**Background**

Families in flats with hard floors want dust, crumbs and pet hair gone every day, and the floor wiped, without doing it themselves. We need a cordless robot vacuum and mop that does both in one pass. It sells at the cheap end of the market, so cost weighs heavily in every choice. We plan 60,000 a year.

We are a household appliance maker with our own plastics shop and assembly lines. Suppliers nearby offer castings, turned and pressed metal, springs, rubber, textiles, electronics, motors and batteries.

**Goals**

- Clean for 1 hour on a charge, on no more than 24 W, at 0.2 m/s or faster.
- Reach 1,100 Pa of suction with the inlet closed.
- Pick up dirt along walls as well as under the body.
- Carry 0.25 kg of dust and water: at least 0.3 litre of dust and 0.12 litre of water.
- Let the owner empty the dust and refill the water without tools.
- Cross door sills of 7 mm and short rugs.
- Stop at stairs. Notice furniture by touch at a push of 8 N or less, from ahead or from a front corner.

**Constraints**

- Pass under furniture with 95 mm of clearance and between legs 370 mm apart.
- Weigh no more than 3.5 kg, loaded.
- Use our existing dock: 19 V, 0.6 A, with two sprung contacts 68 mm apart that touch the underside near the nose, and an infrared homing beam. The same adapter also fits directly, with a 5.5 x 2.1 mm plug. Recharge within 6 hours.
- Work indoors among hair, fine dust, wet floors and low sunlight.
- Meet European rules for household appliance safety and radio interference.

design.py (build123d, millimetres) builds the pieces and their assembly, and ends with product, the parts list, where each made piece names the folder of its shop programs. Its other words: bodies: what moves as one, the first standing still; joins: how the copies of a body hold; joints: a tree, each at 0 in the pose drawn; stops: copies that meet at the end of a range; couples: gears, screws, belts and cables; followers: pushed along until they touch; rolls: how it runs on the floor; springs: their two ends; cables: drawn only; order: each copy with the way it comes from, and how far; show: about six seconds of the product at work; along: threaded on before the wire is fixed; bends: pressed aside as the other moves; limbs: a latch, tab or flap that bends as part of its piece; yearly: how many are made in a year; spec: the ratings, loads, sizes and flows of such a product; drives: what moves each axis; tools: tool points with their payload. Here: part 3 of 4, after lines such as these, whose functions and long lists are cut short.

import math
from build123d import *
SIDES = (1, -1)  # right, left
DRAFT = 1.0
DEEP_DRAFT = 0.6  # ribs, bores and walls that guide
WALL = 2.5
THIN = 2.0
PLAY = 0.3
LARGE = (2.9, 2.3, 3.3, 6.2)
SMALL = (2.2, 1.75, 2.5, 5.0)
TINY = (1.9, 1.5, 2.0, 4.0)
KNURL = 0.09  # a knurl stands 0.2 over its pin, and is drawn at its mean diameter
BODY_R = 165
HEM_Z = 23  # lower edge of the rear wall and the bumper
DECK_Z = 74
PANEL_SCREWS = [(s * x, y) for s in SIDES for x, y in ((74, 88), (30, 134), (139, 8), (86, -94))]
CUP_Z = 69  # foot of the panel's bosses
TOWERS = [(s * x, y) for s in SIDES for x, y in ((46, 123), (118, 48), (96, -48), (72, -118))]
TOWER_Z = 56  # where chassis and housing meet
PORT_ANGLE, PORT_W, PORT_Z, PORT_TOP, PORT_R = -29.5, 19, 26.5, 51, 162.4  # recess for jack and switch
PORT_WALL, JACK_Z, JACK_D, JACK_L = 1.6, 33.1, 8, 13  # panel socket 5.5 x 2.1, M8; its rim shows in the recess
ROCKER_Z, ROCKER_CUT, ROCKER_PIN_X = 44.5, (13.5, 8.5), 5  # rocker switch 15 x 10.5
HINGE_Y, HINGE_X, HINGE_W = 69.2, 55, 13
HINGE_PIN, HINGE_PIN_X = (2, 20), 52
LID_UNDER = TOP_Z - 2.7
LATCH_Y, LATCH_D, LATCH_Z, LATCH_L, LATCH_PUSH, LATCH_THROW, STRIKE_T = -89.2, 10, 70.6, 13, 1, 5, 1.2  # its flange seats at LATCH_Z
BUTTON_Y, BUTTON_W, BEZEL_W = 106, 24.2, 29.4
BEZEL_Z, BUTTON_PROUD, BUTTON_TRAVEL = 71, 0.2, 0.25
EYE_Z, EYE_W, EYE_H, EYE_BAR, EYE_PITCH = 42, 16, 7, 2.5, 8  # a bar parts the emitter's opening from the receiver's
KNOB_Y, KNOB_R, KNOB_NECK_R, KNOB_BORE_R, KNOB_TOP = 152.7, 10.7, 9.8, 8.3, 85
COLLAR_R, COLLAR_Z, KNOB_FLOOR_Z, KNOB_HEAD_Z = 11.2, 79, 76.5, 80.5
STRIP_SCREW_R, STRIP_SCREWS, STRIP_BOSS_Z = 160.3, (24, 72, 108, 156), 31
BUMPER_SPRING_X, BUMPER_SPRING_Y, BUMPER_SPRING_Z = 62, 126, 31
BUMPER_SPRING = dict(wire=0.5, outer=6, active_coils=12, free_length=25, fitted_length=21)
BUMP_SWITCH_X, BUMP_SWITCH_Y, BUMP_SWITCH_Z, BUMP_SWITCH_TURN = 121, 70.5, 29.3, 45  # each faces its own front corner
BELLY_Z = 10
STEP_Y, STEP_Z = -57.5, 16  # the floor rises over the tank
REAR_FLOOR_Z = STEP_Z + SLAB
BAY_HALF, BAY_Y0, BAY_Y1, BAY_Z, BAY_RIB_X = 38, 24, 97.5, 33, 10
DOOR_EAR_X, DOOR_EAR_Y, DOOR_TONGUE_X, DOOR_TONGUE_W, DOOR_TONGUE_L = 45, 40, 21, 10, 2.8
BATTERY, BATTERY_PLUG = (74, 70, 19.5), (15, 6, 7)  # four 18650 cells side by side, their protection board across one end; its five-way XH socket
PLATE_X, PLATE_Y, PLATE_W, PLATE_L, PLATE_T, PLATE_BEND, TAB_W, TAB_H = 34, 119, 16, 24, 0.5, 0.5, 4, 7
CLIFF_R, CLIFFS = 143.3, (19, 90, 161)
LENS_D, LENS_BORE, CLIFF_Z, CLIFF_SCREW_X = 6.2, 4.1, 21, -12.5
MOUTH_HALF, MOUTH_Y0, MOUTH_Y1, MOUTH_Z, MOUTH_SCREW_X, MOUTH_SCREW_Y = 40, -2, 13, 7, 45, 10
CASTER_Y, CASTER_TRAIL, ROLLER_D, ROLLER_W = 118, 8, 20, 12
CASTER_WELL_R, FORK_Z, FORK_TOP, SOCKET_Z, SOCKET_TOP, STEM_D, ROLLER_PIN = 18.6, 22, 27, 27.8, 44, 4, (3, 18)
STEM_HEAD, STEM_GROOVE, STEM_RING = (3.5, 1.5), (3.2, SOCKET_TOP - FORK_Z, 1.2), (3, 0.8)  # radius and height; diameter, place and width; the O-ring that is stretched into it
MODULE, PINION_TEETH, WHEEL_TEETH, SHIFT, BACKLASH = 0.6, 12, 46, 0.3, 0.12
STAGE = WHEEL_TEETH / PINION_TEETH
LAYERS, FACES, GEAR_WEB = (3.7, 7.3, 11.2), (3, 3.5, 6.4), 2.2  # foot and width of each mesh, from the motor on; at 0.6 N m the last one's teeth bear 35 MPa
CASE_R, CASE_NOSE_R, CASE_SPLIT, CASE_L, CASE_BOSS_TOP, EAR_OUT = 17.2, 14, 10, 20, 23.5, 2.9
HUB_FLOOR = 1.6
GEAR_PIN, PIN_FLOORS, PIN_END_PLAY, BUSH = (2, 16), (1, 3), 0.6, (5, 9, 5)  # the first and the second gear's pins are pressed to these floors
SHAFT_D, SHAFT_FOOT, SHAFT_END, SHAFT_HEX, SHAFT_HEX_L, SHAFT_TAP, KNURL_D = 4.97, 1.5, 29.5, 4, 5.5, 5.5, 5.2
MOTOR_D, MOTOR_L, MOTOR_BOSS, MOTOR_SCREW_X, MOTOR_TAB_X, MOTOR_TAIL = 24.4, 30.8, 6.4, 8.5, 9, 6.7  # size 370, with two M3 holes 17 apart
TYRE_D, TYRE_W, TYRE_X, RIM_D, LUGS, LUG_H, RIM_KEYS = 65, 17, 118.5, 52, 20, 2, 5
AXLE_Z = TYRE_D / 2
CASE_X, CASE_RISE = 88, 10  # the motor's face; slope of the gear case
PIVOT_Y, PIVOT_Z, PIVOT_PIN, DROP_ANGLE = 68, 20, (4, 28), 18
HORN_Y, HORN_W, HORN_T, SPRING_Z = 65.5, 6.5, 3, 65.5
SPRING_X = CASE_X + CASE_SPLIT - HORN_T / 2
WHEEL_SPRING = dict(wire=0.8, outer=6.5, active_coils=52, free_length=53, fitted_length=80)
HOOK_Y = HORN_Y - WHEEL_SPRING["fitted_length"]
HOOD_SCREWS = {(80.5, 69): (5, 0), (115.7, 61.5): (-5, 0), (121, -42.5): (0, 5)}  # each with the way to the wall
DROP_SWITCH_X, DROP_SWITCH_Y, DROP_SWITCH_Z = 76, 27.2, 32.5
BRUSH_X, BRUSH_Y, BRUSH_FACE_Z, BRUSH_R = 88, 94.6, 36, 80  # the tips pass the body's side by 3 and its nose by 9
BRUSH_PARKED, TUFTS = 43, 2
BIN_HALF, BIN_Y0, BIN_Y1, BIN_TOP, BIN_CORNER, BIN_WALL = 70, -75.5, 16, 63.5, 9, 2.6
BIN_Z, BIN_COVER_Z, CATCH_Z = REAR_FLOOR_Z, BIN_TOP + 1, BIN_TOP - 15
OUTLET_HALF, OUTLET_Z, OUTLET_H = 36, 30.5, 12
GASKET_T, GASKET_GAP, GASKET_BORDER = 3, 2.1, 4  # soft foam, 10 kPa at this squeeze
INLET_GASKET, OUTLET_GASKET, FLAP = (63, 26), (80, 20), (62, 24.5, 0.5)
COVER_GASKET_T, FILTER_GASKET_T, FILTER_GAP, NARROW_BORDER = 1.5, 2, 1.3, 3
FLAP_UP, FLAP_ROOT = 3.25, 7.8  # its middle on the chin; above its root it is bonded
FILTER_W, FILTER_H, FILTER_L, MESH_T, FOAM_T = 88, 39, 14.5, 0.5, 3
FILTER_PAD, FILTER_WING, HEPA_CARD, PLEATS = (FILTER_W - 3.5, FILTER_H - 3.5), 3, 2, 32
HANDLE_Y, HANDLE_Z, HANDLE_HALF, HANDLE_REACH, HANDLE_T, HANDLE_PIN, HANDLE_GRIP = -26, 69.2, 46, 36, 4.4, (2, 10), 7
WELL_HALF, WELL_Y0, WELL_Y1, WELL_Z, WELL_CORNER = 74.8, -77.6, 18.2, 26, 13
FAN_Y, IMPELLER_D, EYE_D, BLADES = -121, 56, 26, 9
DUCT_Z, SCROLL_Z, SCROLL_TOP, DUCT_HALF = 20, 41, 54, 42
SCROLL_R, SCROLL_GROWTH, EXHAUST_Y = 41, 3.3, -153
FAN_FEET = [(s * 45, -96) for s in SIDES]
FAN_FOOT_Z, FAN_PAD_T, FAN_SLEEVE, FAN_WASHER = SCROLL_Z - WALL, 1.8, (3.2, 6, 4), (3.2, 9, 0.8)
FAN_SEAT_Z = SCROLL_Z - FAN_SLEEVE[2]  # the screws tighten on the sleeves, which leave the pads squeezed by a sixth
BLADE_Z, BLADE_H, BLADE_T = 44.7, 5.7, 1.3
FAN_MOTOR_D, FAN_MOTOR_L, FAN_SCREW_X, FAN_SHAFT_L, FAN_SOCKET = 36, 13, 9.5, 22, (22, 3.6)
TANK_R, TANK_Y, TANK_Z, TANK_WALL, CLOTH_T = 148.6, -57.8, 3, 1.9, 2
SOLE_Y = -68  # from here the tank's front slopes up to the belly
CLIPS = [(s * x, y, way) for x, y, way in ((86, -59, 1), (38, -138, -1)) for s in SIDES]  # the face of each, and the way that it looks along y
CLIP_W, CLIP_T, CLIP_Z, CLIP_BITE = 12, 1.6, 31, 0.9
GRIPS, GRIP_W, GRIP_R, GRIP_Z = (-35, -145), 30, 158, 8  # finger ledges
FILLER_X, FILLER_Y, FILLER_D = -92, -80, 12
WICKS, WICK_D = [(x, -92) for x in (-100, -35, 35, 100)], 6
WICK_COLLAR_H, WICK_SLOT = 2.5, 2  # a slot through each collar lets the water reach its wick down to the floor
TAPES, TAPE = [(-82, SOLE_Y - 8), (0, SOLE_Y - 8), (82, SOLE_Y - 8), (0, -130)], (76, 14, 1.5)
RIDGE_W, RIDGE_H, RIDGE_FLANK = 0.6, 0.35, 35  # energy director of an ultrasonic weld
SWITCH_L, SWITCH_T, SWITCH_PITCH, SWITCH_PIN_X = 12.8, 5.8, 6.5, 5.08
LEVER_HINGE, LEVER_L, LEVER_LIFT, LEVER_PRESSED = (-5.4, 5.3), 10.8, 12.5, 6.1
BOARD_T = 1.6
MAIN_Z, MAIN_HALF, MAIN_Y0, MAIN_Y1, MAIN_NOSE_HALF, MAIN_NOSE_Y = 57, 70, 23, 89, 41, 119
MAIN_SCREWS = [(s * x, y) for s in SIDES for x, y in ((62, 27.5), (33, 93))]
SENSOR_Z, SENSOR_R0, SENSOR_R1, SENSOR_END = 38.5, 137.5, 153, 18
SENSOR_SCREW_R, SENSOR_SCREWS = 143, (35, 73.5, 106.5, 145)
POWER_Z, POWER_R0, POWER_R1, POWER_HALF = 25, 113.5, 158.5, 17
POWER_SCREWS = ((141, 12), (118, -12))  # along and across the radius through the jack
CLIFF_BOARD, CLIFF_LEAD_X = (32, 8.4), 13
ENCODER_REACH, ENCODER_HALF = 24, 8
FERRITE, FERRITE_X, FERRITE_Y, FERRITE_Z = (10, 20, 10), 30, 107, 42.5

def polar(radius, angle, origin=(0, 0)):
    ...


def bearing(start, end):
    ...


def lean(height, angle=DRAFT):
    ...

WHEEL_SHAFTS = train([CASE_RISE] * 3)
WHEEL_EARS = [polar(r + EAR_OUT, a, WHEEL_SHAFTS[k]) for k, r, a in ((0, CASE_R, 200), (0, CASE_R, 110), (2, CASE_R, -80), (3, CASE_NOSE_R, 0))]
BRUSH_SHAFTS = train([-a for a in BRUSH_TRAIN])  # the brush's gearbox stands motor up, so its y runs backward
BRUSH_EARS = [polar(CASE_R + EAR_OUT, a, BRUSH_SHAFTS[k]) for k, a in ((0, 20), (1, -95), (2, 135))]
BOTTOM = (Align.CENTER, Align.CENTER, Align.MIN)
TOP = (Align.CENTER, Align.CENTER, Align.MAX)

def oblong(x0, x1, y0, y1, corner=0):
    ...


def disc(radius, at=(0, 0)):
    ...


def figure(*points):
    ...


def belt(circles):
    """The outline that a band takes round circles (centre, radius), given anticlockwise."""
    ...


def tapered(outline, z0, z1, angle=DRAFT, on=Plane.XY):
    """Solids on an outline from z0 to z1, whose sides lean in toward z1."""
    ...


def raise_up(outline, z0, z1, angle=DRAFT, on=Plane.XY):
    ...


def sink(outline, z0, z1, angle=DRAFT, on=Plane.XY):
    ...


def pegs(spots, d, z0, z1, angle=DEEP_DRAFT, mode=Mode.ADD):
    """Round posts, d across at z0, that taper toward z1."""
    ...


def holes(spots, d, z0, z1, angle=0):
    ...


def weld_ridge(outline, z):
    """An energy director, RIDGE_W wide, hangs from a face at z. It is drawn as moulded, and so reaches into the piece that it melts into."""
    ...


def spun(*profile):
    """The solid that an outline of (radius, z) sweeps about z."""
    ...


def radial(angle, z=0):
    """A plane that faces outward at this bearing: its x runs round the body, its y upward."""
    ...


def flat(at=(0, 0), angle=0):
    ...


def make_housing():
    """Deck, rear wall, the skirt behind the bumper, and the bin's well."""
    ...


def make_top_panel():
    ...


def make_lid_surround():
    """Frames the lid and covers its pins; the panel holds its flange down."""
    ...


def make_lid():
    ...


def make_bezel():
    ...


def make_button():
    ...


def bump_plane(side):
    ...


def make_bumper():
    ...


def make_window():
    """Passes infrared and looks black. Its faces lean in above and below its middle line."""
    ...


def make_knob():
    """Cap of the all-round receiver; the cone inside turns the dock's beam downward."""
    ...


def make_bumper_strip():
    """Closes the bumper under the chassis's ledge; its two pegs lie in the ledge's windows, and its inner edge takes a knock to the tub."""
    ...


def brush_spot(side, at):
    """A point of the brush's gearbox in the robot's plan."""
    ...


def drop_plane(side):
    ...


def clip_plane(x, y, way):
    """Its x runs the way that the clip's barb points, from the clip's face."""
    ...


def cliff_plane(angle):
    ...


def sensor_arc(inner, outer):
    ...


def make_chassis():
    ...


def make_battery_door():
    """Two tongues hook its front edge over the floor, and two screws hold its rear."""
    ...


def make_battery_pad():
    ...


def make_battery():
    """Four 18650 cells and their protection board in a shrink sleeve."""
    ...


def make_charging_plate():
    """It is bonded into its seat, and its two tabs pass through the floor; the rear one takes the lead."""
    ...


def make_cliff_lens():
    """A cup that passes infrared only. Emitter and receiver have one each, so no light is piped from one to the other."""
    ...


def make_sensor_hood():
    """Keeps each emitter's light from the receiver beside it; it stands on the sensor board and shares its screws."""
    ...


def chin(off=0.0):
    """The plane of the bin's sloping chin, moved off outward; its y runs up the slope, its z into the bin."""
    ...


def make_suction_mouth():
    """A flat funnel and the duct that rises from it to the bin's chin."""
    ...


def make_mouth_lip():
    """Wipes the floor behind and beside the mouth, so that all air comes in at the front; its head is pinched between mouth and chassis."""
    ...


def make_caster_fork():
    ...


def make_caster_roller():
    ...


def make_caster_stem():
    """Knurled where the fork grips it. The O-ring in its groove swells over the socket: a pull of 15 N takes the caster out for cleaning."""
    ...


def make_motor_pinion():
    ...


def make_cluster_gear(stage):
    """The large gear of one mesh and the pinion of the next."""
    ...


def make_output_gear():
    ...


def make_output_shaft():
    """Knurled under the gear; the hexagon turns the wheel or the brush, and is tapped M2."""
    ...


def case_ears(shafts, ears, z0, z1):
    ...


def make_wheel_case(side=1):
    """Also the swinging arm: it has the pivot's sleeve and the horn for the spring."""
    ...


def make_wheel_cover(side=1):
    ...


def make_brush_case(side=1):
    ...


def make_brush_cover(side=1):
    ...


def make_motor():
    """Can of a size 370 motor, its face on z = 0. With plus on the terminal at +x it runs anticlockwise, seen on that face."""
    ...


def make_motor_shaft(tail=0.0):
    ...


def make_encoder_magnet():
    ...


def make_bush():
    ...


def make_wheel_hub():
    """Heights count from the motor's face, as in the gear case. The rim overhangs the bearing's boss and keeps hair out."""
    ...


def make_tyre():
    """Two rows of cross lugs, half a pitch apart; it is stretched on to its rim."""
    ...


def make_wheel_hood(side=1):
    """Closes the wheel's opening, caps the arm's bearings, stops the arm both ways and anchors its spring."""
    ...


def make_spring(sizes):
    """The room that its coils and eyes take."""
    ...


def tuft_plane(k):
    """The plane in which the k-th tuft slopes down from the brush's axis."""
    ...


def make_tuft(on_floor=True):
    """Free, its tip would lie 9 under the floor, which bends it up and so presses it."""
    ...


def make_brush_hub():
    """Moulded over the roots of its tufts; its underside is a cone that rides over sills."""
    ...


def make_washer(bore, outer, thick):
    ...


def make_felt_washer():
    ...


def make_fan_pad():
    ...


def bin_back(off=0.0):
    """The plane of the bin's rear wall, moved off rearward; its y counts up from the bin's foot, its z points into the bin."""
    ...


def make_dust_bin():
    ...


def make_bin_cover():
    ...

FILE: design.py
def make_bin_handle():
    """A flat bail that folds down on the cover; its pins lie on the x axis."""
    r, arm, under = HANDLE_T / 2, HANDLE_GRIP, BIN_COVER_Z + THIN - HANDLE_Z
    with BuildPart() as handle:
        with BuildSketch(mode=Mode.PRIVATE) as bail:
            add(oblong(-HANDLE_HALF, HANDLE_HALF, -HANDLE_REACH, HANDLE_REACH, 10))
            add(oblong(arm - HANDLE_HALF, HANDLE_HALF - arm, -HANDLE_REACH, HANDLE_REACH - 12, 4), mode=Mode.SUBTRACT)
            add(oblong(-99, 99, -99, 0), mode=Mode.SUBTRACT)
        raise_up(bail.sketch, under, under + 4, 0)
        sink(oblong(-99, 99, -1, r + 0.5), -HANDLE_T, -r + 0.3, 0)
        for side in SIDES:
            raise_up(disc(r), side * (HANDLE_HALF - arm), side * HANDLE_HALF, 0, Plane.YZ)
            sink(disc(HANDLE_PIN[0] / 2), side * (HANDLE_HALF - arm), side * HANDLE_HALF, 0, Plane.YZ)
    return handle.part


def make_pad(length, width, thick, corner=2, border=0):
    """A flat soft piece; with a border, a frame."""
    with BuildPart() as pad:
        with BuildSketch():
            RectangleRounded(length, width, corner)
            if border:
                RectangleRounded(length - 2 * border, width - 2 * border, max(1, corner - border), mode=Mode.SUBTRACT)
        extrude(amount=thick)
    return pad.part


def make_inlet_gasket():
    return make_pad(*INLET_GASKET, GASKET_T, 3, GASKET_BORDER)


def make_outlet_gasket():
    return make_pad(*OUTLET_GASKET, GASKET_T, 3, GASKET_BORDER)


def make_cover_gasket():
    return make_pad(2 * BIN_HALF + 0.7, BIN_Y1 - BIN_Y0 + 0.7, COVER_GASKET_T, BIN_CORNER + 0.35, NARROW_BORDER + 0.05)


def make_filter_gasket():
    """Bonded to the cassette's card, and comes out with it; it also covers the frame's rim."""
    return make_pad(FILTER_W, FILTER_H, FILTER_GASKET_T, 2.5, (FILTER_W - FILTER_PAD[0]) / 2 + HEPA_CARD)


def make_bin_flap():
    """30 Pa bend it open by 45 degrees."""
    return make_pad(*FLAP)


def make_filter_mesh():
    return make_pad(*FILTER_PAD, MESH_T, 1)


def make_filter_foam():
    return make_pad(*FILTER_PAD, FOAM_T, 1)


def make_filter_frame():
    """A tray that takes mesh, foam and HEPA cassette; its rim lies at z = 0. Back to front, its wings land on the bin's rails, and the cover won't shut."""
    with BuildPart() as frame:
        raise_up(oblong(-FILTER_W / 2, FILTER_W / 2, -FILTER_H / 2, FILTER_H / 2, 2.5), 0, FILTER_L, DEEP_DRAFT)
        raise_up(oblong(-FILTER_W / 2 - FILTER_WING, FILTER_W / 2 + FILTER_WING, 3 - FILTER_H / 2, FILTER_H / 2 - 3, 1), 0, THIN, 0)
        sink(oblong(1.5 - FILTER_W / 2, FILTER_W / 2 - 1.5, 1.5 - FILTER_H / 2, FILTER_H / 2 - 1.5, 1), 0, FILTER_L - 1.5, DEEP_DRAFT)
        with BuildSketch(Plane.XY.offset(FILTER_L)):
            with GridLocations(20, 16.5, 4, 2):
                RectangleRounded(18, 14.5, 1.5)
        extrude(amount=-1.5, mode=Mode.SUBTRACT)
    return frame.part


def make_hepa_filter():
    """140 cm2 of pleated paper glued into a card frame."""
    (length, width), deep, edge = FILTER_PAD, FILTER_L - 1.5 - MESH_T - FOAM_T, HEPA_CARD - 0.2
    pitch = (length - 2 * edge) / PLEATS
    zigzag = [(edge - length / 2 + k * pitch / 2, 0.4 if k % 2 else deep - 2.2) for k in range(2 * PLEATS + 1)]
    with BuildPart() as cassette:
        raise_up(oblong(-length / 2, length / 2, -width / 2, width / 2, 1) - oblong(HEPA_CARD - length / 2, length / 2 - HEPA_CARD, HEPA_CARD - width / 2, width / 2 - HEPA_CARD), 0, deep, 0)
        raise_up(figure(*zigzag, *[(x, z + 1.8) for x, z in zigzag[::-1]]), edge - width / 2, width / 2 - edge, 0, Plane.XZ)
    return cassette.part


def duct_outline(grow=0.0):
    mouth_y = BIN_Y0 + 5
    with BuildSketch() as outline:
        add(belt([((0, FAN_Y), EYE_D / 2 + 7 + grow), ((DUCT_HALF - 12, BIN_Y0 - 10), 12 + grow), ((DUCT_HALF - 12, mouth_y), 12 + grow),
                  ((12 - DUCT_HALF, mouth_y), 12 + grow), ((12 - DUCT_HALF, BIN_Y0 - 10), 12 + grow)]))
    return outline.sketch


def make_fan_duct():
    """Leads the air from the bin's outlet under the impeller's eye."""
    lip_y = BIN_Y0 + lean(BIN_TOP - DUCT_Z) - GASKET_GAP
    with BuildPart() as room:
        raise_up(duct_outline(-THIN), SCROLL_Z, DUCT_Z + THIN)
        sink(oblong(-99, 99, lip_y - 2.2, 0), DUCT_Z, SCROLL_Z, DEEP_DRAFT)
    with BuildPart() as duct:
        raise_up(duct_outline(), SCROLL_Z, DUCT_Z)
        for x, y in FAN_FEET:
            raise_up(belt([((x, y), 5.4), ((0.68 * x, y + 4), 4.5)]), FAN_FOOT_Z, FAN_FOOT_Z + WALL, 0)
        split(bisect_by=bin_back(GASKET_GAP), keep=Keep.BOTTOM)
        add(room.part, mode=Mode.SUBTRACT)
        holes(FAN_FEET, FAN_SLEEVE[1] + 0.3, FAN_FOOT_Z, FAN_FOOT_Z + WALL)
        sink(oblong(-OUTLET_HALF, OUTLET_HALF, OUTLET_Z - BIN_Z - OUTLET_H / 2, OUTLET_Z - BIN_Z + OUTLET_H / 2, 2), 1, -4, 2, bin_back(GASKET_GAP))
    return duct.part


def scroll_arc(k):
    """Centre and radius of the k-th quarter of the scroll, counted back from its outlet."""
    x, y = polar(SCROLL_GROWTH / math.sqrt(2), 225 - 90 * k)
    return (x, FAN_Y + y), SCROLL_R - SCROLL_GROWTH * (k + 0.5)


def scroll_outline(grow, end_y):
    """Quarter circles that widen anticlockwise from the tongue to the outlet, which runs rearward."""
    centre, r = scroll_arc(3)
    tongue_x = polar(r, -135, centre)[0] + grow
    with BuildSketch() as outline:
        with BuildLine():
            for k in range(3):
                CenterArc(scroll_arc(k)[0], scroll_arc(k)[1] + grow, 180 - 90 * k, -90)
            last = CenterArc(centre, r + grow, -90, math.degrees(math.asin((tongue_x - centre[0]) / (r + grow))))
            Polyline(last @ 1, (tongue_x, end_y), (-SCROLL_R - grow, end_y), (-SCROLL_R - grow, scroll_arc(0)[0][1]))
        make_face()
        fillet(outline.vertices().sort_by_distance(last @ 1)[0], 0.8)
    return outline.sketch


def scroll_ears():
    return [polar(scroll_arc(k)[1] + THIN + EAR_OUT, angle, scroll_arc(k)[0]) for k, angle in enumerate((140, 35, -45))]


def make_fan_scroll():
    floor = SCROLL_Z + THIN
    with BuildPart() as scroll:
        raise_up(duct_outline() - oblong(-99, 99, WELL_Y0, 0), SCROLL_Z, floor, 0)  # roof of the duct
        raise_up(duct_outline(-THIN - 0.1) - duct_outline(-THIN - 1.3) - oblong(-99, 99, FAN_Y + 20, 0), SCROLL_Z, SCROLL_Z - 1, 0)  # locates it for welding
        wall = lambda grow: duct_outline(grow - THIN / 2) - oblong(-99, 99, WELL_Y0 - 0.5 + grow, 0)
        weld_ridge(wall(RIDGE_W / 2) - wall(-RIDGE_W / 2), SCROLL_Z)
        raise_up(scroll_outline(THIN, EXHAUST_Y), SCROLL_Z, SCROLL_TOP)
        case_ears([(0, FAN_Y)], scroll_ears(), SCROLL_Z, SCROLL_TOP)
        sink(scroll_outline(0, EXHAUST_Y - 2), SCROLL_TOP, floor)
        holes([(0, FAN_Y)], EYE_D, SCROLL_Z, floor)
        holes(scroll_ears(), SMALL[1], SCROLL_TOP, SCROLL_TOP - 5.5)
        holes(scroll_ears(), SMALL[2], SCROLL_Z, SCROLL_TOP - 7, DRAFT)
    return scroll.part


def make_fan_cover():
    top = SCROLL_TOP + THIN
    with BuildPart() as cover:
        raise_up(scroll_outline(THIN, EXHAUST_Y), SCROLL_TOP, top, 0)
        case_ears([(0, FAN_Y)], scroll_ears(), SCROLL_TOP, top)
        holes(scroll_ears(), SMALL[2], SCROLL_TOP, top)
        holes([(0, FAN_Y)], 8.1, SCROLL_TOP, top)
        holes([(s * FAN_SCREW_X, FAN_Y) for s in SIDES], 2.2, SCROLL_TOP, top)
    return cover.part


def blade_outline(thick):
    r, eye = IMPELLER_D / 2, EYE_D / 2
    with BuildSketch() as blade:
        with BuildLine():
            arc = ThreePointArc(polar(eye + 1.8, 0), polar((r + eye) / 2 + 0.6, -32), polar(r - 1, -54))
            offset(arc, thick / 2, side=Side.BOTH)
        make_face()
    return blade.sketch


def make_impeller():
    """Back plate, hub and blades that curve backward; z = 0 is the blades' free edge, which the shroud closes."""
    with BuildPart() as impeller:
        pegs([(0, 0)], IMPELLER_D, BLADE_H, BLADE_H + 1.4, 0)
        pegs([(0, 0)], 7.5, BLADE_H, 1, 4)
        for k in range(BLADES):
            turn = Rot(0, 0, 360 * k / BLADES)
            raise_up(turn * blade_outline(BLADE_T), BLADE_H, 0)
            weld_ridge(turn * blade_outline(RIDGE_W), 0)
        holes([(0, 0)], 3, 0, BLADE_H + 2)
    return impeller.part


def make_impeller_shroud():
    """Its collar centres it between the blades for welding."""
    with BuildPart() as shroud:
        add(make_washer(EYE_D, IMPELLER_D, 1.2))
        raise_up(disc(EYE_D / 2 + 1.1) - disc(EYE_D / 2), 0, -0.8, 0)
    return shroud.part


def make_fan_motor():
    """Brushless, with its driver inside; its face lies on z = 0."""
    with BuildPart() as motor:
        Cylinder(FAN_MOTOR_D / 2, FAN_MOTOR_L, align=TOP)
        chamfer(motor.edges().filter_by(GeomType.CIRCLE), 0.6)
        pegs([(0, 0)], 8, 0, 1.5, 0)
        holes([(0, 0)], 3.04, 1.5, -FAN_MOTOR_L + 1)
        holes([(s * FAN_SCREW_X, 0) for s in SIDES], 2, 0, -3)
        raise_up(oblong(2 - FAN_MOTOR_D / 2, -FAN_SOCKET[0], -5, 5), 2.4 - FAN_SOCKET[1], -2.4 - FAN_SOCKET[1], 0)  # socket of its lead
    return motor.part


def make_fan_shaft():
    return make_pin(3, FAN_SHAFT_L, (0.5, BLADE_H))


# ---------------------------------------------------------------- water tank and cloth

def tank_outline(grow=0.0):
    with BuildSketch() as outline:
        Circle(TANK_R + grow)
        add(oblong(-BODY_R, BODY_R, TANK_Y + grow, BODY_R), mode=Mode.SUBTRACT)
        fillet(outline.vertices().filter_by(lambda v: v.Y > TANK_Y - 5), 6 + grow)
    return outline.sketch


def tank_slope(inward=0.0):
    """The plane of the tank's sloping front; its z points into the tank."""
    return Plane((0, SOLE_Y, TANK_Z), x_dir=(1, 0, 0), z_dir=(0, TANK_Z - BELLY_Z, TANK_Y - SOLE_Y)).offset(inward)


def make_tank_tray():
    floor, rim, (length, width, thick) = TANK_Z + TANK_WALL, STEP_Z - TANK_WALL, TAPE
    with BuildPart() as room:
        raise_up(tank_outline(-TANK_WALL), rim, floor)
        split(bisect_by=tank_slope(TANK_WALL), keep=Keep.TOP)
    with BuildPart() as tray:
        raise_up(tank_outline(), rim, TANK_Z)
        split(bisect_by=tank_slope(), keep=Keep.TOP)
        add(room.part, mode=Mode.SUBTRACT)
        pegs(WICKS, WICK_D + 2.6, floor, floor + WICK_COLLAR_H, 0)
        holes(WICKS, WICK_D - 0.7, TANK_Z, floor + WICK_COLLAR_H)
        for at in WICKS:
            sink(oblong(-WICK_D, WICK_D, -WICK_SLOT / 2, WICK_SLOT / 2), floor + WICK_COLLAR_H, floor, DRAFT, flat(at))
        for x in (-70, 0, 70):  # baffles that carry the top
            raise_up(oblong(x - 0.6, x + 0.6, -115, -85), floor, rim, DEEP_DRAFT)
        for at in TAPES:
            sink(oblong(-length / 2 - PLAY, length / 2 + PLAY, -width / 2 - PLAY, width / 2 + PLAY, 2), TANK_Z, CLOTH_T + thick, 0, flat(at))
    return tray.part


def grip_gap():
    """The room that the finger ledges leave round the tray."""
    return tapered(disc(TANK_R + 0.5), GRIP_Z, STEP_Z - TANK_WALL)[0]

def make_tank_top():
    """Four clips, set against each other, with 45 degree shoulders: they hold 45 N, and 22 N on one ledge free its side. They are strained 1%."""
    rim, edge, z = STEP_Z - TANK_WALL, 0.05 + lean(CLIP_Z - REAR_FLOOR_Z, DEEP_DRAFT), CLIP_Z + 0.03
    tip = edge + CLIP_BITE
    with BuildPart() as clip:
        raise_up(oblong(-5, 5, -CLIP_W / 2, CLIP_W / 2), STEP_Z, CLIP_Z + 5, DEEP_DRAFT)
        profile = figure((-CLIP_T, STEP_Z), (0, STEP_Z), (0, z - edge), (tip, z + CLIP_BITE), (tip, z + CLIP_BITE + 0.4), (-0.3, z + 4.5), (0.25 - CLIP_T, z + 4.5))
        add(tapered(profile, -CLIP_W, CLIP_W, 0, Plane.XZ), mode=Mode.INTERSECT)
    with BuildPart() as grip:
        raise_up((disc(GRIP_R) & oblong(TANK_R - 4, BODY_R, -GRIP_W / 2, GRIP_W / 2)), GRIP_Z, STEP_Z)
        add(grip_gap(), mode=Mode.SUBTRACT)
        sink(disc(BODY_R) - disc(TANK_R + 2.3), STEP_Z, GRIP_Z + THIN)
    with BuildPart() as top:
        raise_up(tank_outline(), rim, STEP_Z, 0)
        raise_up(tank_outline(-TANK_WALL - 0.1) - tank_outline(-TANK_WALL - 1.3), rim, rim - 1.2, 0)  # locates it for welding
        weld_ridge(tank_outline((RIDGE_W - TANK_WALL) / 2) - tank_outline((-RIDGE_W - TANK_WALL) / 2), rim)
        pegs([(FILLER_X, FILLER_Y)], FILLER_D + 3, rim, rim - 1.4, 0)
        holes([(FILLER_X, FILLER_Y)], FILLER_D, rim - 1.4, STEP_Z)
        add([clip_plane(*at).location * clip.part for at in CLIPS] + [Rot(0, 0, angle) * grip.part for angle in GRIPS])
    return top.part


def make_tank_cap():
    """A soft plug with a vent, so that water can seep out of the wicks."""
    r = FILLER_D / 2
    with BuildPart() as cap:
        add(spun((0.65, 1.8), (r + 2.2, 1.8), (r + 2.5, 0), (r + 0.3, 0), (r + 0.3, -3.3), (r - 0.5, -4.5), (r - 1.8, -4.5), (r - 2, 0), (0.65, 0)))
    return cap.part


def make_wick():
    with BuildPart() as wick:
        Cylinder(WICK_D / 2, 6, align=BOTTOM)
    return wick.part


def make_hook_tape():
    return make_pad(*TAPE)


def make_cloth():
    """Three tapes hold all its leading edge."""
    with BuildSketch() as outline:
        add(disc(TANK_R) - oblong(-BODY_R, BODY_R, SOLE_Y, BODY_R))
        fillet(outline.vertices().filter_by(lambda v: v.Y > SOLE_Y - 5), 8)
    with BuildPart() as cloth:
        raise_up(outline.sketch, 0, CLOTH_T, 0)
    return cloth.part


# ---------------------------------------------------------------- bare boards

def bare_board(outline, spots, d):
    with BuildPart() as board:
        raise_up(outline, 0, BOARD_T, 0)
        if spots:
            holes(spots, d, 0, BOARD_T)
    return board.part


def make_main_board():
    right = [(MAIN_HALF, MAIN_Y0), (MAIN_HALF, MAIN_Y1), (MAIN_NOSE_HALF, MAIN_Y1), (MAIN_NOSE_HALF, MAIN_NOSE_Y)]
    with BuildSketch() as outline:
        add(figure(*right, *[(-x, y) for x, y in right[::-1]]))
        fillet(outline.vertices(), 1.5)
    return bare_board(outline.sketch, MAIN_SCREWS, 3.2)


def make_sensor_board():
    return bare_board(sensor_arc(SENSOR_R0, SENSOR_R1), [polar(SENSOR_SCREW_R, a) for a in SENSOR_SCREWS], 2.7)


def make_power_board():
    """Its x runs out along the radius through the jack."""
    return bare_board(oblong(POWER_R0, POWER_R1, -POWER_HALF, POWER_HALF, 2), POWER_SCREWS, 2.7)


def make_cliff_board():
    length, width = CLIFF_BOARD
    return bare_board(oblong(-length / 2, length / 2, -width / 2, width / 2, 2), [(CLIFF_SCREW_X, 0)], 2.7)


def make_encoder_board():
    """Soldered to the motor's terminals; its socket lies toward +x."""
    with BuildPart() as board:
        add(bare_board(belt([((0, 0), MOTOR_D / 2), ((ENCODER_REACH - 2, 2 - ENCODER_HALF), 2), ((ENCODER_REACH - 2, ENCODER_HALF - 2), 2)]), [(0, 0)], MOTOR_BOSS + 0.4))
        holes([(0, s * MOTOR_TAB_X) for s in SIDES], 2.2, 0, BOARD_T)
    return board.part


# ---------------------------------------------------------------- bought parts

def make_screw(d, length, head, high, point):
    """Pan head with a cross recess; the head bears on z = 0."""
    with BuildPart() as screw:
        add(spun((0, -length), (0.1 * d if point > 1 else 0.38 * d, -length), (d / 2, point - length), (d / 2, 0), (head / 2, 0), (head / 2, 0.55 * high), (0.33 * head, high), (0, high)))
        for angle in (0, 90):
            sink(oblong(-0.26 * head, 0.26 * head, -0.06 * head, 0.06 * head), high, 0.45 * high, 0, flat(angle=angle))
    return screw.part


def make_tapping_screw(d, length):
    return make_screw(d, length, round(1.9 * d, 1), 0.83 * d, 0.8 * d)


def make_pin(d, length, knurled=None):
    with BuildPart() as pin:
        Cylinder(d / 2, length, align=BOTTOM)
        chamfer(pin.edges().filter_by(GeomType.CIRCLE), d / 10)
        if knurled:
            pegs([(0, 0)], d + KNURL, *knurled, 0)
    return pin.part


def make_o_ring(bore, cord):
    with BuildPart() as ring:
        Torus((bore + cord) / 2, cord / 2)
    return ring.part


def make_switch_case():
    """Microswitch 13 x 6: it lies on z = 0, its lever at +y, its three terminals at -y: common at the lever's hinge, then normally open, then normally closed."""
    with BuildPart() as case:
        raise_up(oblong(-SWITCH_L / 2, SWITCH_L / 2, -1.5, 5, 0.4), 0, SWITCH_T, 0)
        holes([(s * SWITCH_PITCH / 2, 0) for s in SIDES], 2, 0, SWITCH_T)
        pegs([LEVER_HINGE], 1.4, 0, SWITCH_T, 0)  # ears for the lever's axle
        holes([LEVER_HINGE], 1.5, SWITCH_T / 2 - 1.7, SWITCH_T / 2 + 1.7)
        holes([LEVER_HINGE], 0.7, 0, SWITCH_T)
        sink(oblong(-2.75, -0.25, 2.2, 5), SWITCH_T / 2 - 0.85, SWITCH_T / 2 + 0.85, 0)
        for x in (-SWITCH_PIN_X, 0, SWITCH_PIN_X):
            raise_up(oblong(x - 0.25, x + 0.25, -5, -1.5), SWITCH_T / 2 - 0.6, SWITCH_T / 2 + 0.6, 0)
    return case.part


def make_switch_lever():
    with BuildPart() as lever:
        pegs([LEVER_HINGE], 1.2, SWITCH_T / 2 - 1.6, SWITCH_T / 2 + 1.6, 0)
        pegs([LEVER_HINGE], 0.6, 0.2, SWITCH_T - 0.2, 0)
        raise_up(oblong(0, LEVER_L, -0.15, 0.15), SWITCH_T / 2 - 1.6, SWITCH_T / 2 + 1.6, 0, flat(LEVER_HINGE, LEVER_LIFT))
        raise_up(disc(0.8, (-1.5, SWITCH_T / 2)), -4, -6.05, 0, Plane.XZ)  # the plunger, which follows the lever
    return lever.part


def make_tact_body():
    with BuildPart() as body:
        Box(6, 6, 3.5, align=BOTTOM)
        with GridLocations(7.5, 4.5, 2, 2):
            Box(1.5, 0.7, 0.3, align=BOTTOM)
        holes([(0, 0)], 3.6, 3.5, 1)
    return body.part


def make_tact_plunger():
    with BuildPart() as plunger:
        pegs([(0, 0)], 3.5, 1 + BUTTON_TRAVEL, 9.5, 0)
    return plunger.part


def make_rocker_housing():
    """The rim seats on z = 0."""
    (length, width), depth = ROCKER_CUT, 10.5
    with BuildPart() as housing:
        raise_up(oblong(-7.5, 7.5, -5.25, 5.25, 1), 0, 1.5, 0)
        raise_up(oblong(0.15 - length / 2, length / 2 - 0.15, 0.15 - width / 2, width / 2 - 0.15), 0, -depth, 0)
        for side in SIDES:  # snap wedges
            raise_up(figure((side * (length / 2 - 0.2), -1.7), (side * (length / 2 + 0.55), -2.4), (side * (length / 2 - 0.2), -6.8)), -1.9, 1.9, 0, Plane.XZ)
        sink(oblong(-5.6, 5.6, -3.4, 3.4), -4, 2, 0)
        sink(disc(0.65, (0, 0.75)), -3.85, 3.85, 0, Plane.XZ)
        for x in (0, ROCKER_PIN_X):
            raise_up(oblong(x - 0.4, x + 0.4, -1.4, 1.4), -depth, -depth - 6, 0)
    return housing.part


def make_rocker():
    with BuildPart() as rocker:
        with BuildSketch(Plane.XZ):
            with Locations(Location((0, 0.75), -11)):
                Circle(5.45)
                Polygon((0, 1.05), (-5.45, 2.1), (-5.45, -2), (5.45, -2), (5.45, 2.1), align=None, mode=Mode.INTERSECT)
        extrude(amount=3.25, both=True)
        raise_up(disc(0.6, (0, 0.75)), -3.8, 3.8, 0, Plane.XZ)
    return rocker.part


def make_jack():
    """Panel socket for a 5.5 x 2.1 plug; its rim seats on z = 0."""
    with BuildPart() as jack:
        add(spun((0, -JACK_L), (3.25, -JACK_L), (3.25, -8), (JACK_D / 2, -8), (JACK_D / 2, 0), (5, 0), (5, 2), (2.8, 2), (2.8, -8), (1, -8), (1, -1), (0, -1)))
    return jack.part


def make_jack_nut():
    with BuildPart() as nut:
        with BuildSketch():
            RegularPolygon(5, 6, major_radius=False)
            Circle(JACK_D / 2, mode=Mode.SUBTRACT)
        extrude(amount=-2)
    return nut.part


def make_latch_barrel():
    """Its flange seats on z = 0, and two wedges spring out under the seat."""
    r = LATCH_D / 2
    with BuildPart() as barrel:
        add(spun((0, -LATCH_L), (r - 0.6, -LATCH_L), (r, 0.6 - LATCH_L), (r, 0), (r + 1, 0), (r + 1, 1), (3.55, 1), (3.55, 1 - LATCH_L), (0, 1 - LATCH_L)))
        for side in SIDES:
            raise_up(figure((side * (r - 0.4), -THIN - 0.03), (side * (r + 0.6), -THIN - 0.03), (side * (r - 0.4), -THIN - 5)), -1.2, 1.2, 0, Plane.XZ)
    return barrel.part


def make_latch_plunger():
    """Its magnet holds the lid's strike. A press unlocks it, and its spring lifts the lid for a finger."""
    with BuildPart() as plunger:
        pegs([(0, 0)], 7, 1 - LATCH_L + LATCH_PUSH, LID_UNDER - STRIKE_T - LATCH_Z, 0)
    return plunger.part


def make_latch_strike():
    with BuildPart() as strike:
        Cylinder(LATCH_D / 2 - 1, STRIKE_T, align=BOTTOM)
    return strike.part


def make_receiver():
    """Infrared receiver module, lens up."""
    with BuildPart() as receiver:
        Box(6, 7, 2.2, align=BOTTOM)
        with Locations((0, 1.4, 2)):
            Sphere(2, arc_size1=0, align=BOTTOM)
    return receiver.part


# ---------------------------------------------------------------- where things lie

HANDS = {1: "right", -1: "left"}
FLIP = Rot(180, 0, 0)


def wheel_frame(side):
    """A wheel's gear case: the origin lies on the axle in the motor's face, z points outward."""
    return Plane((side * CASE_X, 0, AXLE_Z), x_dir=(0, 1, 0), z_dir=(side, 0, 0)).location


def brush_frame(side):
    return Plane((side * BRUSH_X, BRUSH_Y, BRUSH_FACE_Z), x_dir=(side, 0, 0), z_dir=(0, 0, -1)).location


def brush_hub_place(side):
    return Pos(side * BRUSH_X, BRUSH_Y) * Rot(0, 0, 90 + side * BRUSH_PARKED)


class Gearbox:
    """One of the four gear trains, with the places of its parts. Shafts count from the output to the motor."""

    def __init__(self, number, job, side):
        self.number, self.side, self.name = number, side, f"{HANDS[side]} {job}"
        self.frame = (wheel_frame if job == "wheel" else brush_frame)(side)
        self.shafts = [(x, side * y) for x, y in (WHEEL_SHAFTS if job == "wheel" else BRUSH_SHAFTS)]
        self.out = tuple(Plane(self.frame).z_dir)
        self.back = tuple(-v for v in self.out)
        self.turns = [0]  # of each gear, so that a tooth stands in a gap
        for wheel, pinion in zip(self.shafts, self.shafts[1:]):
            line = bearing(wheel, pinion)
            self.turns.append(line + 180 + 180 / PINION_TEETH - (self.turns[-1] - line) * STAGE)
        self.heading = bearing(*self.shafts[2:])

    def on(self, shaft, height=0.0, turn=0.0):
        return self.frame * Pos(*self.shafts[shaft], height) * Rot(0, 0, turn)

    def gear(self, shaft):
        return self.on(shaft, LAYERS[max(2 - shaft, 0)], self.turns[shaft])

    def motor(self):
        return self.on(3, 0, self.heading + 90 * self.side)

    def encoder(self):
        return self.on(3, -MOTOR_L, self.heading) * FLIP


WHEELS = [Gearbox(k + 1, "wheel", side) for k, side in enumerate(SIDES)]
BRUSHES = [Gearbox(k + 3, "brush", side) for k, side in enumerate(SIDES)]
GEARBOXES = WHEELS + BRUSHES
STANDS = [bump_plane(s).location * Pos(0, 0, BUMP_SWITCH_Z) for s in SIDES] + [drop_plane(s).location * Pos(0, 0, DROP_SWITCH_Z) for s in SIDES]
TURNED_OVER = Pos(0, 0, SWITCH_T) * Rot(0, 180, 0)
SWITCHES = [STANDS[0], STANDS[1] * TURNED_OVER, STANDS[2] * TURNED_OVER, STANDS[3]]  # the left bump switch and the right drop switch lie on their other side
CLIFF_BOARDS = [cliff_plane(angle).location * Pos(0, 0, CLIFF_Z + BOARD_T) * FLIP for angle in CLIFFS]  # parts downward
ROCKER = radial(PORT_ANGLE, ROCKER_Z).offset(PORT_R).location
JACK = radial(PORT_ANGLE, JACK_Z).offset(PORT_R).location
POWER_BOARD = Rot(0, 0, PORT_ANGLE) * Pos(0, 0, POWER_Z)
FAN_MOTOR = Pos(0, FAN_Y, SCROLL_TOP + THIN) * FLIP
FILTER = bin_back(-BIN_WALL - FILTER_GAP).location * Pos(0, BIN_WALL + FILTER_H / 2 + 0.05)
FLAP_PLACE = chin(-BIN_WALL).location * Pos(0, FLAP_UP)

LARGE_SCREWS = {
    "hood": [Pos(s * x, y, PIVOT_Z + WALL) for s in SIDES for x, y in HOOD_SCREWS],
    "main board": [Pos(*at, MAIN_Z + BOARD_T) for at in MAIN_SCREWS],
    "housing": [Pos(*at, TOWER_Z - WALL) * FLIP for at in TOWERS],
    "mouth": [Pos(s * MOUTH_SCREW_X, MOUTH_SCREW_Y, MOUTH_Z) * FLIP for s in SIDES],
    "door": [Pos(s * DOOR_EAR_X, DOOR_EAR_Y, BELLY_Z) * FLIP for s in SIDES],
}
CASE_SCREWS = {
    **{box.name: [box.frame * Pos(x, box.side * y, CASE_SPLIT + WALL) for x, y in WHEEL_EARS] for box in WHEELS},
    "sensor board": [Pos(*polar(SENSOR_SCREW_R, a), SENSOR_Z + BOARD_T + THIN) for a in SENSOR_SCREWS],
    "strip": [Pos(*polar(STRIP_SCREW_R, a), HEM_Z - WALL) * FLIP for a in STRIP_SCREWS],
}
SHORT_SCREWS = {
    "cliff": [place * Pos(CLIFF_SCREW_X, 0) * FLIP for place in CLIFF_BOARDS],
    "power board": [POWER_BOARD * Pos(*at, BOARD_T) for at in POWER_SCREWS],
    "fan cover": [Pos(*at, SCROLL_TOP + THIN) for at in scroll_ears()],
    "panel": [Pos(*at, CUP_Z - THIN) * FLIP for at in PANEL_SCREWS],
}
MOTOR_SCREWS = {box.name: [box.motor() * Pos(s * MOTOR_SCREW_X, 0, THIN) for s in SIDES] for box in GEARBOXES}


def each(piece, places):
    return [place * piece for place in (sum(places.values(), []) if isinstance(places, dict) else places)]


def along_x(side, x, y, z):
    """Lays a piece's z along x, outward."""
    return Pos(side * x, y, z) * Rot(0, side * 90, 0)


if __name__ == "__main__":
    motor = make_motor()
    assembly = Compound(children=[
        make_chassis(),  # Chassis-1
        make_housing(),  # Housing-1
        make_top_panel(),  # Top panel-1
        make_lid_surround(),  # Lid surround-1
        make_lid(),  # Lid-1
        *each(make_pin(*HINGE_PIN, (1, 9)), [along_x(s, HINGE_PIN_X, HINGE_Y, DECK_Z) for s in SIDES]),  # Hinge pin
        Pos(0, LATCH_Y, LATCH_Z) * make_latch_barrel(),  # Latch barrel-1
        Pos(0, LATCH_Y, LATCH_Z) * make_latch_plunger(),  # Latch plunger-1
        Pos(0, LATCH_Y, LID_UNDER - STRIKE_T) * make_latch_strike(),  # Latch strike-1
        Pos(0, BUTTON_Y) * make_bezel(),  # Bezel-1
        Pos(0, BUTTON_Y) * make_button(),  # Button-1
        make_bumper(),  # Bumper-1
        make_window(),  # Window-1
        Pos(0, KNOB_Y) * make_knob(),  # Knob-1
        Pos(0, KNOB_Y - 1.6, KNOB_FLOOR_Z) * make_receiver(),  # Receiver-1
        make_bumper_strip(),  # Bumper strip-1
        *each(make_spring(BUMPER_SPRING), [Pos(s * BUMPER_SPRING_X, BUMPER_SPRING_Y, BUMPER_SPRING_Z) * Rot(-90, 0, 0) for s in SIDES]),  # Bumper spring
        *each(make_switch_case(), SWITCHES),  # Microswitch
        *each(make_switch_lever(), SWITCHES),  # Microswitch lever
        wheel_frame(1) * make_wheel_case(1),  # Right wheel case-1
        wheel_frame(-1) * make_wheel_case(-1),  # Left wheel case-1
        wheel_frame(1) * make_wheel_cover(1),  # Right wheel cover-1
        wheel_frame(-1) * make_wheel_cover(-1),  # Left wheel cover-1
        make_wheel_hood(1),  # Right wheel hood-1
        make_wheel_hood(-1),  # Left wheel hood-1
        brush_frame(1) * make_brush_case(1),  # Right brush case-1
        brush_frame(-1) * make_brush_case(-1),  # Left brush case-1
        brush_frame(1) * make_brush_cover(1),  # Right brush cover-1
        brush_frame(-1) * make_brush_cover(-1),  # Left brush cover-1
        *each(motor, [box.motor() for box in WHEELS]),  # Wheel motor
        *each(make_motor_shaft(MOTOR_TAIL), [box.motor() for box in WHEELS]),  # Wheel motor shaft
        *each(motor, [box.motor() for box in BRUSHES]),  # Brush motor
        *each(make_motor_shaft(), [box.motor() for box in BRUSHES]),  # Brush motor shaft
        *each(make_motor_pinion(), [box.gear(3) for box in GEARBOXES]),  # Motor pinion
        *each(make_cluster_gear(0), [box.gear(2) for box in GEARBOXES]),  # First gear
        *each(make_cluster_gear(1), [box.gear(1) for box in GEARBOXES]),  # Second gear
        *each(make_output_gear(), [box.gear(0) for box in GEARBOXES]),  # Output gear
        *each(make_output_shaft(), [box.frame for box in WHEELS] + [brush_hub_place(s) * Pos(0, 0, BRUSH_FACE_Z) * FLIP for s in SIDES]),  # Output shaft
        *each(make_pin(*GEAR_PIN), [box.on(2 - stage, floor) for box in GEARBOXES for stage, floor in enumerate(PIN_FLOORS)]),  # Gear pin
        *each(make_bush(), [box.on(0, z) for box in GEARBOXES for z in (THIN, CASE_L - THIN)]),  # Bush
        *each(make_encoder_board(), [box.encoder() for box in WHEELS]),  # Encoder board
        *each(make_encoder_magnet(), [box.on(3, 0.3 - MOTOR_L - MOTOR_TAIL) for box in WHEELS]),  # Encoder magnet
        *each(make_wheel_hub(), [box.frame for box in WHEELS]),  # Wheel hub
        *each(make_tyre(), [box.on(0, TYRE_X - CASE_X) for box in WHEELS]),  # Tyre
        *each(make_pin(*PIVOT_PIN, (10, 18)), [along_x(s, CASE_X + (CASE_L - PIVOT_PIN[1]) / 2, PIVOT_Y, PIVOT_Z) for s in SIDES]),  # Pivot pin
        *each(make_spring(WHEEL_SPRING), [Pos(s * SPRING_X, HOOK_Y, SPRING_Z) * Rot(-90, 0, 0) for s in SIDES]),  # Wheel spring
        *each(make_brush_hub(), [brush_hub_place(s) for s in SIDES]),  # Brush hub
        *each(make_tuft(), [brush_hub_place(s) * tuft_plane(k).location for s in SIDES for k in range(TUFTS)]),  # Tuft
        *each(make_felt_washer(), [Pos(s * BRUSH_X, BRUSH_Y, BRUSH_FACE_Z - CASE_L - WALL) * FLIP for s in SIDES]),  # Felt washer
        Pos(0, CASTER_Y) * make_caster_fork(),  # Caster fork-1
        Pos(0, CASTER_Y, FORK_Z) * make_caster_stem(),  # Caster stem-1
        Pos(0, CASTER_Y, SOCKET_TOP + STEM_GROOVE[2] / 2) * make_o_ring(*STEM_RING),  # Caster ring-1
        along_x(1, 0, CASTER_Y - CASTER_TRAIL, ROLLER_D / 2) * make_caster_roller(),  # Caster roller-1
        along_x(1, -ROLLER_PIN[1] / 2, CASTER_Y - CASTER_TRAIL, ROLLER_D / 2) * make_pin(*ROLLER_PIN, (15.5, 17.5)),  # Roller pin-1
        make_suction_mouth(),  # Suction mouth-1
        make_mouth_lip(),  # Mouth lip-1
        make_dust_bin(),  # Dust bin-1
        make_bin_cover(),  # Bin cover-1
        Pos(0, (BIN_Y0 + BIN_Y1) / 2, BIN_COVER_Z - COVER_GASKET_T) * make_cover_gasket(),  # Cover gasket-1
        Pos(0, HANDLE_Y, HANDLE_Z) * make_bin_handle(),  # Bin handle-1
        *each(make_pin(*HANDLE_PIN, (0.5, 6)), [along_x(s, HANDLE_HALF - HANDLE_GRIP, HANDLE_Y, HANDLE_Z) for s in SIDES]),  # Handle pin
        FLAP_PLACE * make_bin_flap(),  # Bin flap-1
        chin(GASKET_T).location * make_inlet_gasket(),  # Inlet gasket-1
        FILTER * make_filter_frame(),  # Filter frame-1
        FILTER * Pos(0, 0, FILTER_L - 1.5 - MESH_T) * make_filter_mesh(),  # Filter mesh-1
        FILTER * Pos(0, 0, FILTER_L - 1.5 - MESH_T - FOAM_T) * make_filter_foam(),  # Filter foam-1
        FILTER * make_hepa_filter(),  # HEPA filter-1
        FILTER * Pos(0, 0, -FILTER_GASKET_T) * make_filter_gasket(),  # Filter gasket-1
        bin_back(GASKET_GAP).location * Pos(0, OUTLET_Z - BIN_Z) * make_outlet_gasket(),  # Outlet gasket-1
        make_fan_duct(),  # Fan duct-1
        make_fan_scroll(),  # Fan scroll-1
        make_fan_cover(),  # Fan cover-1
        Pos(0, FAN_Y, BLADE_Z) * make_impeller(),  # Impeller-1
        Pos(0, FAN_Y, BLADE_Z) * FLIP * make_impeller_shroud(),  # Impeller shroud-1
        FAN_MOTOR * make_fan_motor(),  # Fan motor-1
        Pos(0, FAN_Y, BLADE_Z + 1) * make_fan_shaft(),  # Fan motor shaft-1
        *each(make_fan_pad(), [Pos(*at, FAN_SEAT_Z) for at in FAN_FEET]),  # Fan pad
        *each(make_washer(*FAN_SLEEVE), [Pos(*at, FAN_SEAT_Z) for at in FAN_FEET]),  # Fan sleeve
        *each(make_washer(*FAN_WASHER), [Pos(*at, SCROLL_Z) for at in FAN_FEET]),  # Fan washer
        make_tank_tray(),  # Tank tray-1
        make_tank_top(),  # Tank top-1
        Pos(FILLER_X, FILLER_Y, STEP_Z) * make_tank_cap(),  # Tank cap-1
        *each(make_wick(), [Pos(*at, CLOTH_T) for at in WICKS]),  # Wick
        *each(make_hook_tape(), [Pos(*at, CLOTH_T) for at in TAPES]),  # Hook tape
        make_cloth(),  # Cloth-1
        Pos(0, (BAY_Y0 + BAY_Y1) / 2, BAY_Z - BATTERY[2]) * make_battery(),  # Battery-1
        make_battery_door(),  # Battery door-1
        Pos(0, (BAY_Y0 + BAY_Y1) / 2, BELLY_Z + THIN) * make_battery_pad(),  # Battery pad-1
        *each(make_charging_plate(), [Pos(s * PLATE_X, PLATE_Y, BELLY_Z + PLAY - PLATE_T) for s in SIDES]),  # Charging plate
        Pos(0, 0, MAIN_Z) * make_main_board(),  # Main board-1
        Pos(0, BUTTON_Y, MAIN_Z + BOARD_T) * make_tact_body(),  # Start switch-1
        Pos(0, BUTTON_Y, MAIN_Z + BOARD_T) * make_tact_plunger(),  # Start switch plunger-1
        Pos(0, 0, SENSOR_Z) * make_sensor_board(),  # Sensor board-1
        make_sensor_hood(),  # Sensor hood-1
        *each(make_washer(*FERRITE), [Pos(s * FERRITE_X, FERRITE_Y, FERRITE_Z) * Rot(-90, 0, 0) for s in SIDES]),  # Ferrite ring
        POWER_BOARD * make_power_board(),  # Power board-1
        *each(make_cliff_board(), CLIFF_BOARDS),  # Cliff board
        *each(make_cliff_lens(), [cliff_plane(angle).location * Pos(s * EYE_PITCH / 2, 0) for angle in CLIFFS for s in SIDES]),  # Cliff lens
        ROCKER * make_rocker_housing(),  # Main switch-1
        ROCKER * make_rocker(),  # Main switch rocker-1
        JACK * make_jack(),  # Jack-1
        JACK * Pos(0, 0, -PORT_WALL) * make_jack_nut(),  # Jack nut-1
        *each(make_tapping_screw(LARGE[0], 13), [Pos(*at, SCROLL_Z + FAN_WASHER[2]) for at in FAN_FEET]),  # Fan screw
        *each(make_tapping_screw(SMALL[0], 13), [Pos(*brush_spot(s, at), BRUSH_FACE_Z - CASE_SPLIT + WALL) for s in SIDES for at in BRUSH_EARS]),  # Long screw
        *each(make_tapping_screw(TINY[0], 10), [place * Pos(SWITCH_PITCH / 2, 0, SWITCH_T) for place in STANDS]),  # Switch screw
        *each(make_tapping_screw(LARGE[0], 9.5), LARGE_SCREWS),  # Large screw
        *each(make_tapping_screw(SMALL[0], 9.5), CASE_SCREWS),  # Case screw
        *each(make_tapping_screw(SMALL[0], 6.5), SHORT_SCREWS),  # Short screw
        *each(make_screw(3, 4, 5.6, 2.4, 0.3), MOTOR_SCREWS),  # Motor screw
        *each(make_screw(2, 4, 4, 1.6, 0.24), [FAN_MOTOR * Pos(s * FAN_SCREW_X, 0, THIN) for s in SIDES]),  # Fan motor screw

        *each(make_screw(2, 6, 4, 1.6, 0.24), [box.on(0, SHAFT_END + HUB_FLOOR) for box in GEARBOXES]),  # Hub screw
    ])


# ---------------------------------------------------------------- the product

UP, DOWN, AHEAD = (0, 0, 1), (0, 0, -1), (0, 1, 0)
GREY, BLACK, WHITE = "#5c5c5e plastic", "black plastic", "white plastic"
PITCHES = {2: 0.4, 3: 0.5}


def made(name, material, finish, **more):
    return {name: {"folder": name.lower().replace(" ", "_"), "material": material, "finish": finish, **more}}


def bought(name, what, material=None, finish=None, grams=None, **more):
    return {name: {"bought": what, **({"material": material, "finish": finish, "grams": grams} if material else {}), **more}}


def tapped(x, d):
    return [{"male": False, "d": d, "pitch": PITCHES[d], "from": [s * x, 0, 0], "to": [s * x, 0, -3]} for s in SIDES]


def locked_screw(name, d, length):
    return bought(name, f"pan head screw ISO 7045 M{d} x {length} with nylon locking patch", "steel", "zinc steel", round(0.011 * d * d * length, 1),
                  threads=[{"male": True, "d": d, "pitch": PITCHES[d], "from": [0, 0, 0], "to": [0, 0, -length]}])


def knurled_pin(name, d, length):
    return bought(name, f"knurled pin {d} x {length}, hardened", "stainless steel 420", "stainless steel", round(0.006 * d * d * length, 1))


def copies(piece, count, first=1):
    return [f"{piece}-{k}" for k in range(first, first + count)]


def screws(piece, places, job):
    """The copies of a screw that do one job."""
    jobs = list(places)
    return copies(piece, len(places[job]), 1 + sum(len(places[j]) for j in jobs[:jobs.index(job)]))


def spot(place, *at):
    return [round(v, 2) for v in (place * Pos(*at or (0, 0, 0))).position]


def put(names, way=None, travel=None, **more):
    return {"put": [names] if isinstance(names, str) else names, **({"from": way, "travel": travel} if way else {}), **more}


def hinge(name, on, at, axis, **more):
    return {"name": name, "type": "hinge", "on": on, "moves": name, "at": at, "axis": axis, **more}


def slide(name, on, at, axis, travel, back=0, **more):
    return {"name": name, "type": "slide", "on": on, "moves": name, "at": at, "axis": axis, "range": [-back, travel], **more}


WHEEL_MOTOR = "brushed DC motor 370, 12 V, 5600 rpm, 3.7 mN m rated, 1.1 A stalled, knurled shaft, with rear shaft"
BRUSH_MOTOR = "brushed DC motor 370, 12 V, 9000 rpm, 2 mN m rated, 1.2 A stalled, knurled shaft"
FAN_DRIVE = "brushless fan motor 36 x 13 with built-in driver, 14.4 V, 15 W, 15000 rpm, 8 mN m, knurled shaft"
MICROSWITCH = "lever snap switch 12.8 x 6.5 x 5.8, 3 A, solder pins"
TACT_SWITCH = "SMD tact key 6 x 6, 9.5 high, 1.6 N, 12 V 50 mA"
ROCKER_SWITCH = "rectangular rocker switch 15 x 10.5, cut-out 13.5 x 8.5, 1-pole, 3 A"
LATCH = "miniature magnetic push-push latch 10 x 14, snap-in, 5 mm throw, holds 5 N, with strike"

pieces = {
    **made("Chassis", "ABS", BLACK), **made("Housing", "ABS", GREY), **made("Top panel", "ABS", GREY), **made("Lid surround", "ABS", GREY), **made("Lid", "PC-ABS", GREY),
    **made("Bezel", "PC", WHITE), **made("Button", "PC", WHITE), **made("Bumper", "ABS", GREY), **made("Window", "PC", "#151517 plastic"), **made("Knob", "PC", "#555557 plastic"),
    **made("Bumper strip", "ABS", GREY), **made("Bumper spring", "stainless steel 304", "stainless steel"), **made("Wheel spring", "spring steel", "steel"),
    **{name: entry for hand in ("Right", "Left") for part in ("wheel case", "wheel cover", "wheel hood", "brush case", "brush cover") for name, entry in made(f"{hand} {part}", "PA6-GF30", BLACK).items()},
    **made("Motor pinion", "PA6", WHITE), **made("First gear", "acetal (POM)", WHITE), **made("Second gear", "PA6", "#e6dfc8 plastic"), **made("Output gear", "acetal (POM)", WHITE),
    **made("Output shaft", "cold-heading steel C10C", "nickel", threads=[{"male": False, "d": 2, "pitch": 0.4, "from": [0, 0, SHAFT_END], "to": [0, 0, SHAFT_END - SHAFT_TAP]}]),
    **made("Wheel hub", "PA6-GF30", BLACK), **made("Tyre", "TPE", "#77777a rubber"), **made("Brush hub", "PA6", BLACK), **made("Felt washer", "felt", "grey felt"),
    **made("Caster fork", "acetal (POM)", BLACK), **made("Caster roller", "PA6", WHITE), **made("Caster stem", "cold-heading steel C10C", "nickel"),
    **made("Suction mouth", "ABS", "#3a3a3c plastic"), **made("Mouth lip", "TPE", "#77777a rubber"),
    **made("Dust bin", "ABS", "clear"), **made("Bin cover", "ABS", "clear"), **made("Bin handle", "ABS", BLACK), **made("Bin flap", "rubber EPDM", "grey rubber"),
    **{name: entry for job in ("Inlet", "Outlet", "Cover", "Filter") for name, entry in made(f"{job} gasket", "foam", "black foam").items()},
    **made("Filter frame", "ABS", BLACK), **made("Filter mesh", "fabric", "white fabric"), **made("Filter foam", "foam", "black foam"),
    **made("Fan duct", "ABS", BLACK), **made("Fan scroll", "ABS", BLACK), **made("Fan cover", "ABS", BLACK), **made("Impeller", "PC-ABS", WHITE),
    **made("Impeller shroud", "PC-ABS", WHITE), **made("Fan pad", "rubber EPDM", "black rubber"),
    **made("Tank tray", "ABS", "#3f5f7a plastic"), **made("Tank top", "ABS", "#3f5f7a plastic"), **made("Tank cap", "silicone", "grey rubber"), **made("Wick", "felt", "white felt"), **made("Cloth", "fabric", "#7fb2dd fabric"),
    **made("Battery door", "ABS", BLACK), **made("Battery pad", "foam", "black foam"), **made("Charging plate", "brass C260", "nickel"),
    **made("Cliff lens", "PC", "#151517 plastic"), **made("Sensor hood", "ABS", BLACK),
    **{name: entry for job in ("Main", "Sensor", "Power", "Cliff", "Encoder") for name, entry in made(f"{job} board", "FR4", "green").items()},
    **bought("Wheel motor", WHEEL_MOTOR, "steel", "zinc steel", 51, threads=tapped(MOTOR_SCREW_X, 3)), **bought("Wheel motor shaft", WHEEL_MOTOR, "steel", "steel", 1.1),
    **bought("Brush motor", BRUSH_MOTOR, "steel", "zinc steel", 51, threads=tapped(MOTOR_SCREW_X, 3)), **bought("Brush motor shaft", BRUSH_MOTOR, "steel", "steel", 0.9),
    **bought("Fan motor", FAN_DRIVE, "steel", "zinc steel", 62, threads=tapped(FAN_SCREW_X, 2)), **bought("Fan motor shaft", FAN_DRIVE, "steel", "steel", 1.2),
    **bought("Microswitch", MICROSWITCH, "pbt", BLACK, 0.5), **bought("Microswitch lever", MICROSWITCH, "stainless steel 301", "stainless steel", 0.1),
    **bought("Start switch", TACT_SWITCH, "pa6", BLACK, 0.25), **bought("Start switch plunger", TACT_SWITCH, "pom", "grey plastic", 0.1),
    **bought("Main switch", ROCKER_SWITCH, "pa66", "#48484a plastic", 1.4), **bought("Main switch rocker", ROCKER_SWITCH, "pa66", "#48484a plastic", 0.5),
    **bought("Latch barrel", LATCH, "pom", BLACK, 1), **bought("Latch plunger", LATCH, "pom", "grey plastic", 0.8), **bought("Latch strike", "steel strike disc 8 x 1.2", "steel", "zinc steel", 0.5),
    **bought("Battery", "lithium-ion pack 14.4 V 2600 mAh, four 18650 cells with protection board, thermistor and five-way socket", "lithium-ion cells", "blue plastic", 200),
    **bought("Receiver", "infrared receiver module 38 kHz, 3.3 V", "epoxy", BLACK, 0.4),
    **bought("Encoder magnet", "bonded ferrite encoder disc 13 x 2.5, 8 poles, bore 2", "bonded ferrite", "#2a2a2a plastic", 1.2),
    **bought("Ferrite ring", "ferrite ring core 20 x 10 x 10", "NiZn ferrite", "#2a2a2a plastic", 11.5),
    **bought("Bush", "sintered bronze bush 5 x 9 x 5", "sintered bronze SINT-A50, oil-soaked", "bronze", 1.4),
    **bought("HEPA filter", "pleated HEPA filter cassette 84.5 x 35.5 x 9.5, 32 pleats", "paper", "white", 7),
    **bought("Tuft", "nylon bristle tuft, 72 long", "nylon", BLACK, 0.5, flexible=True),
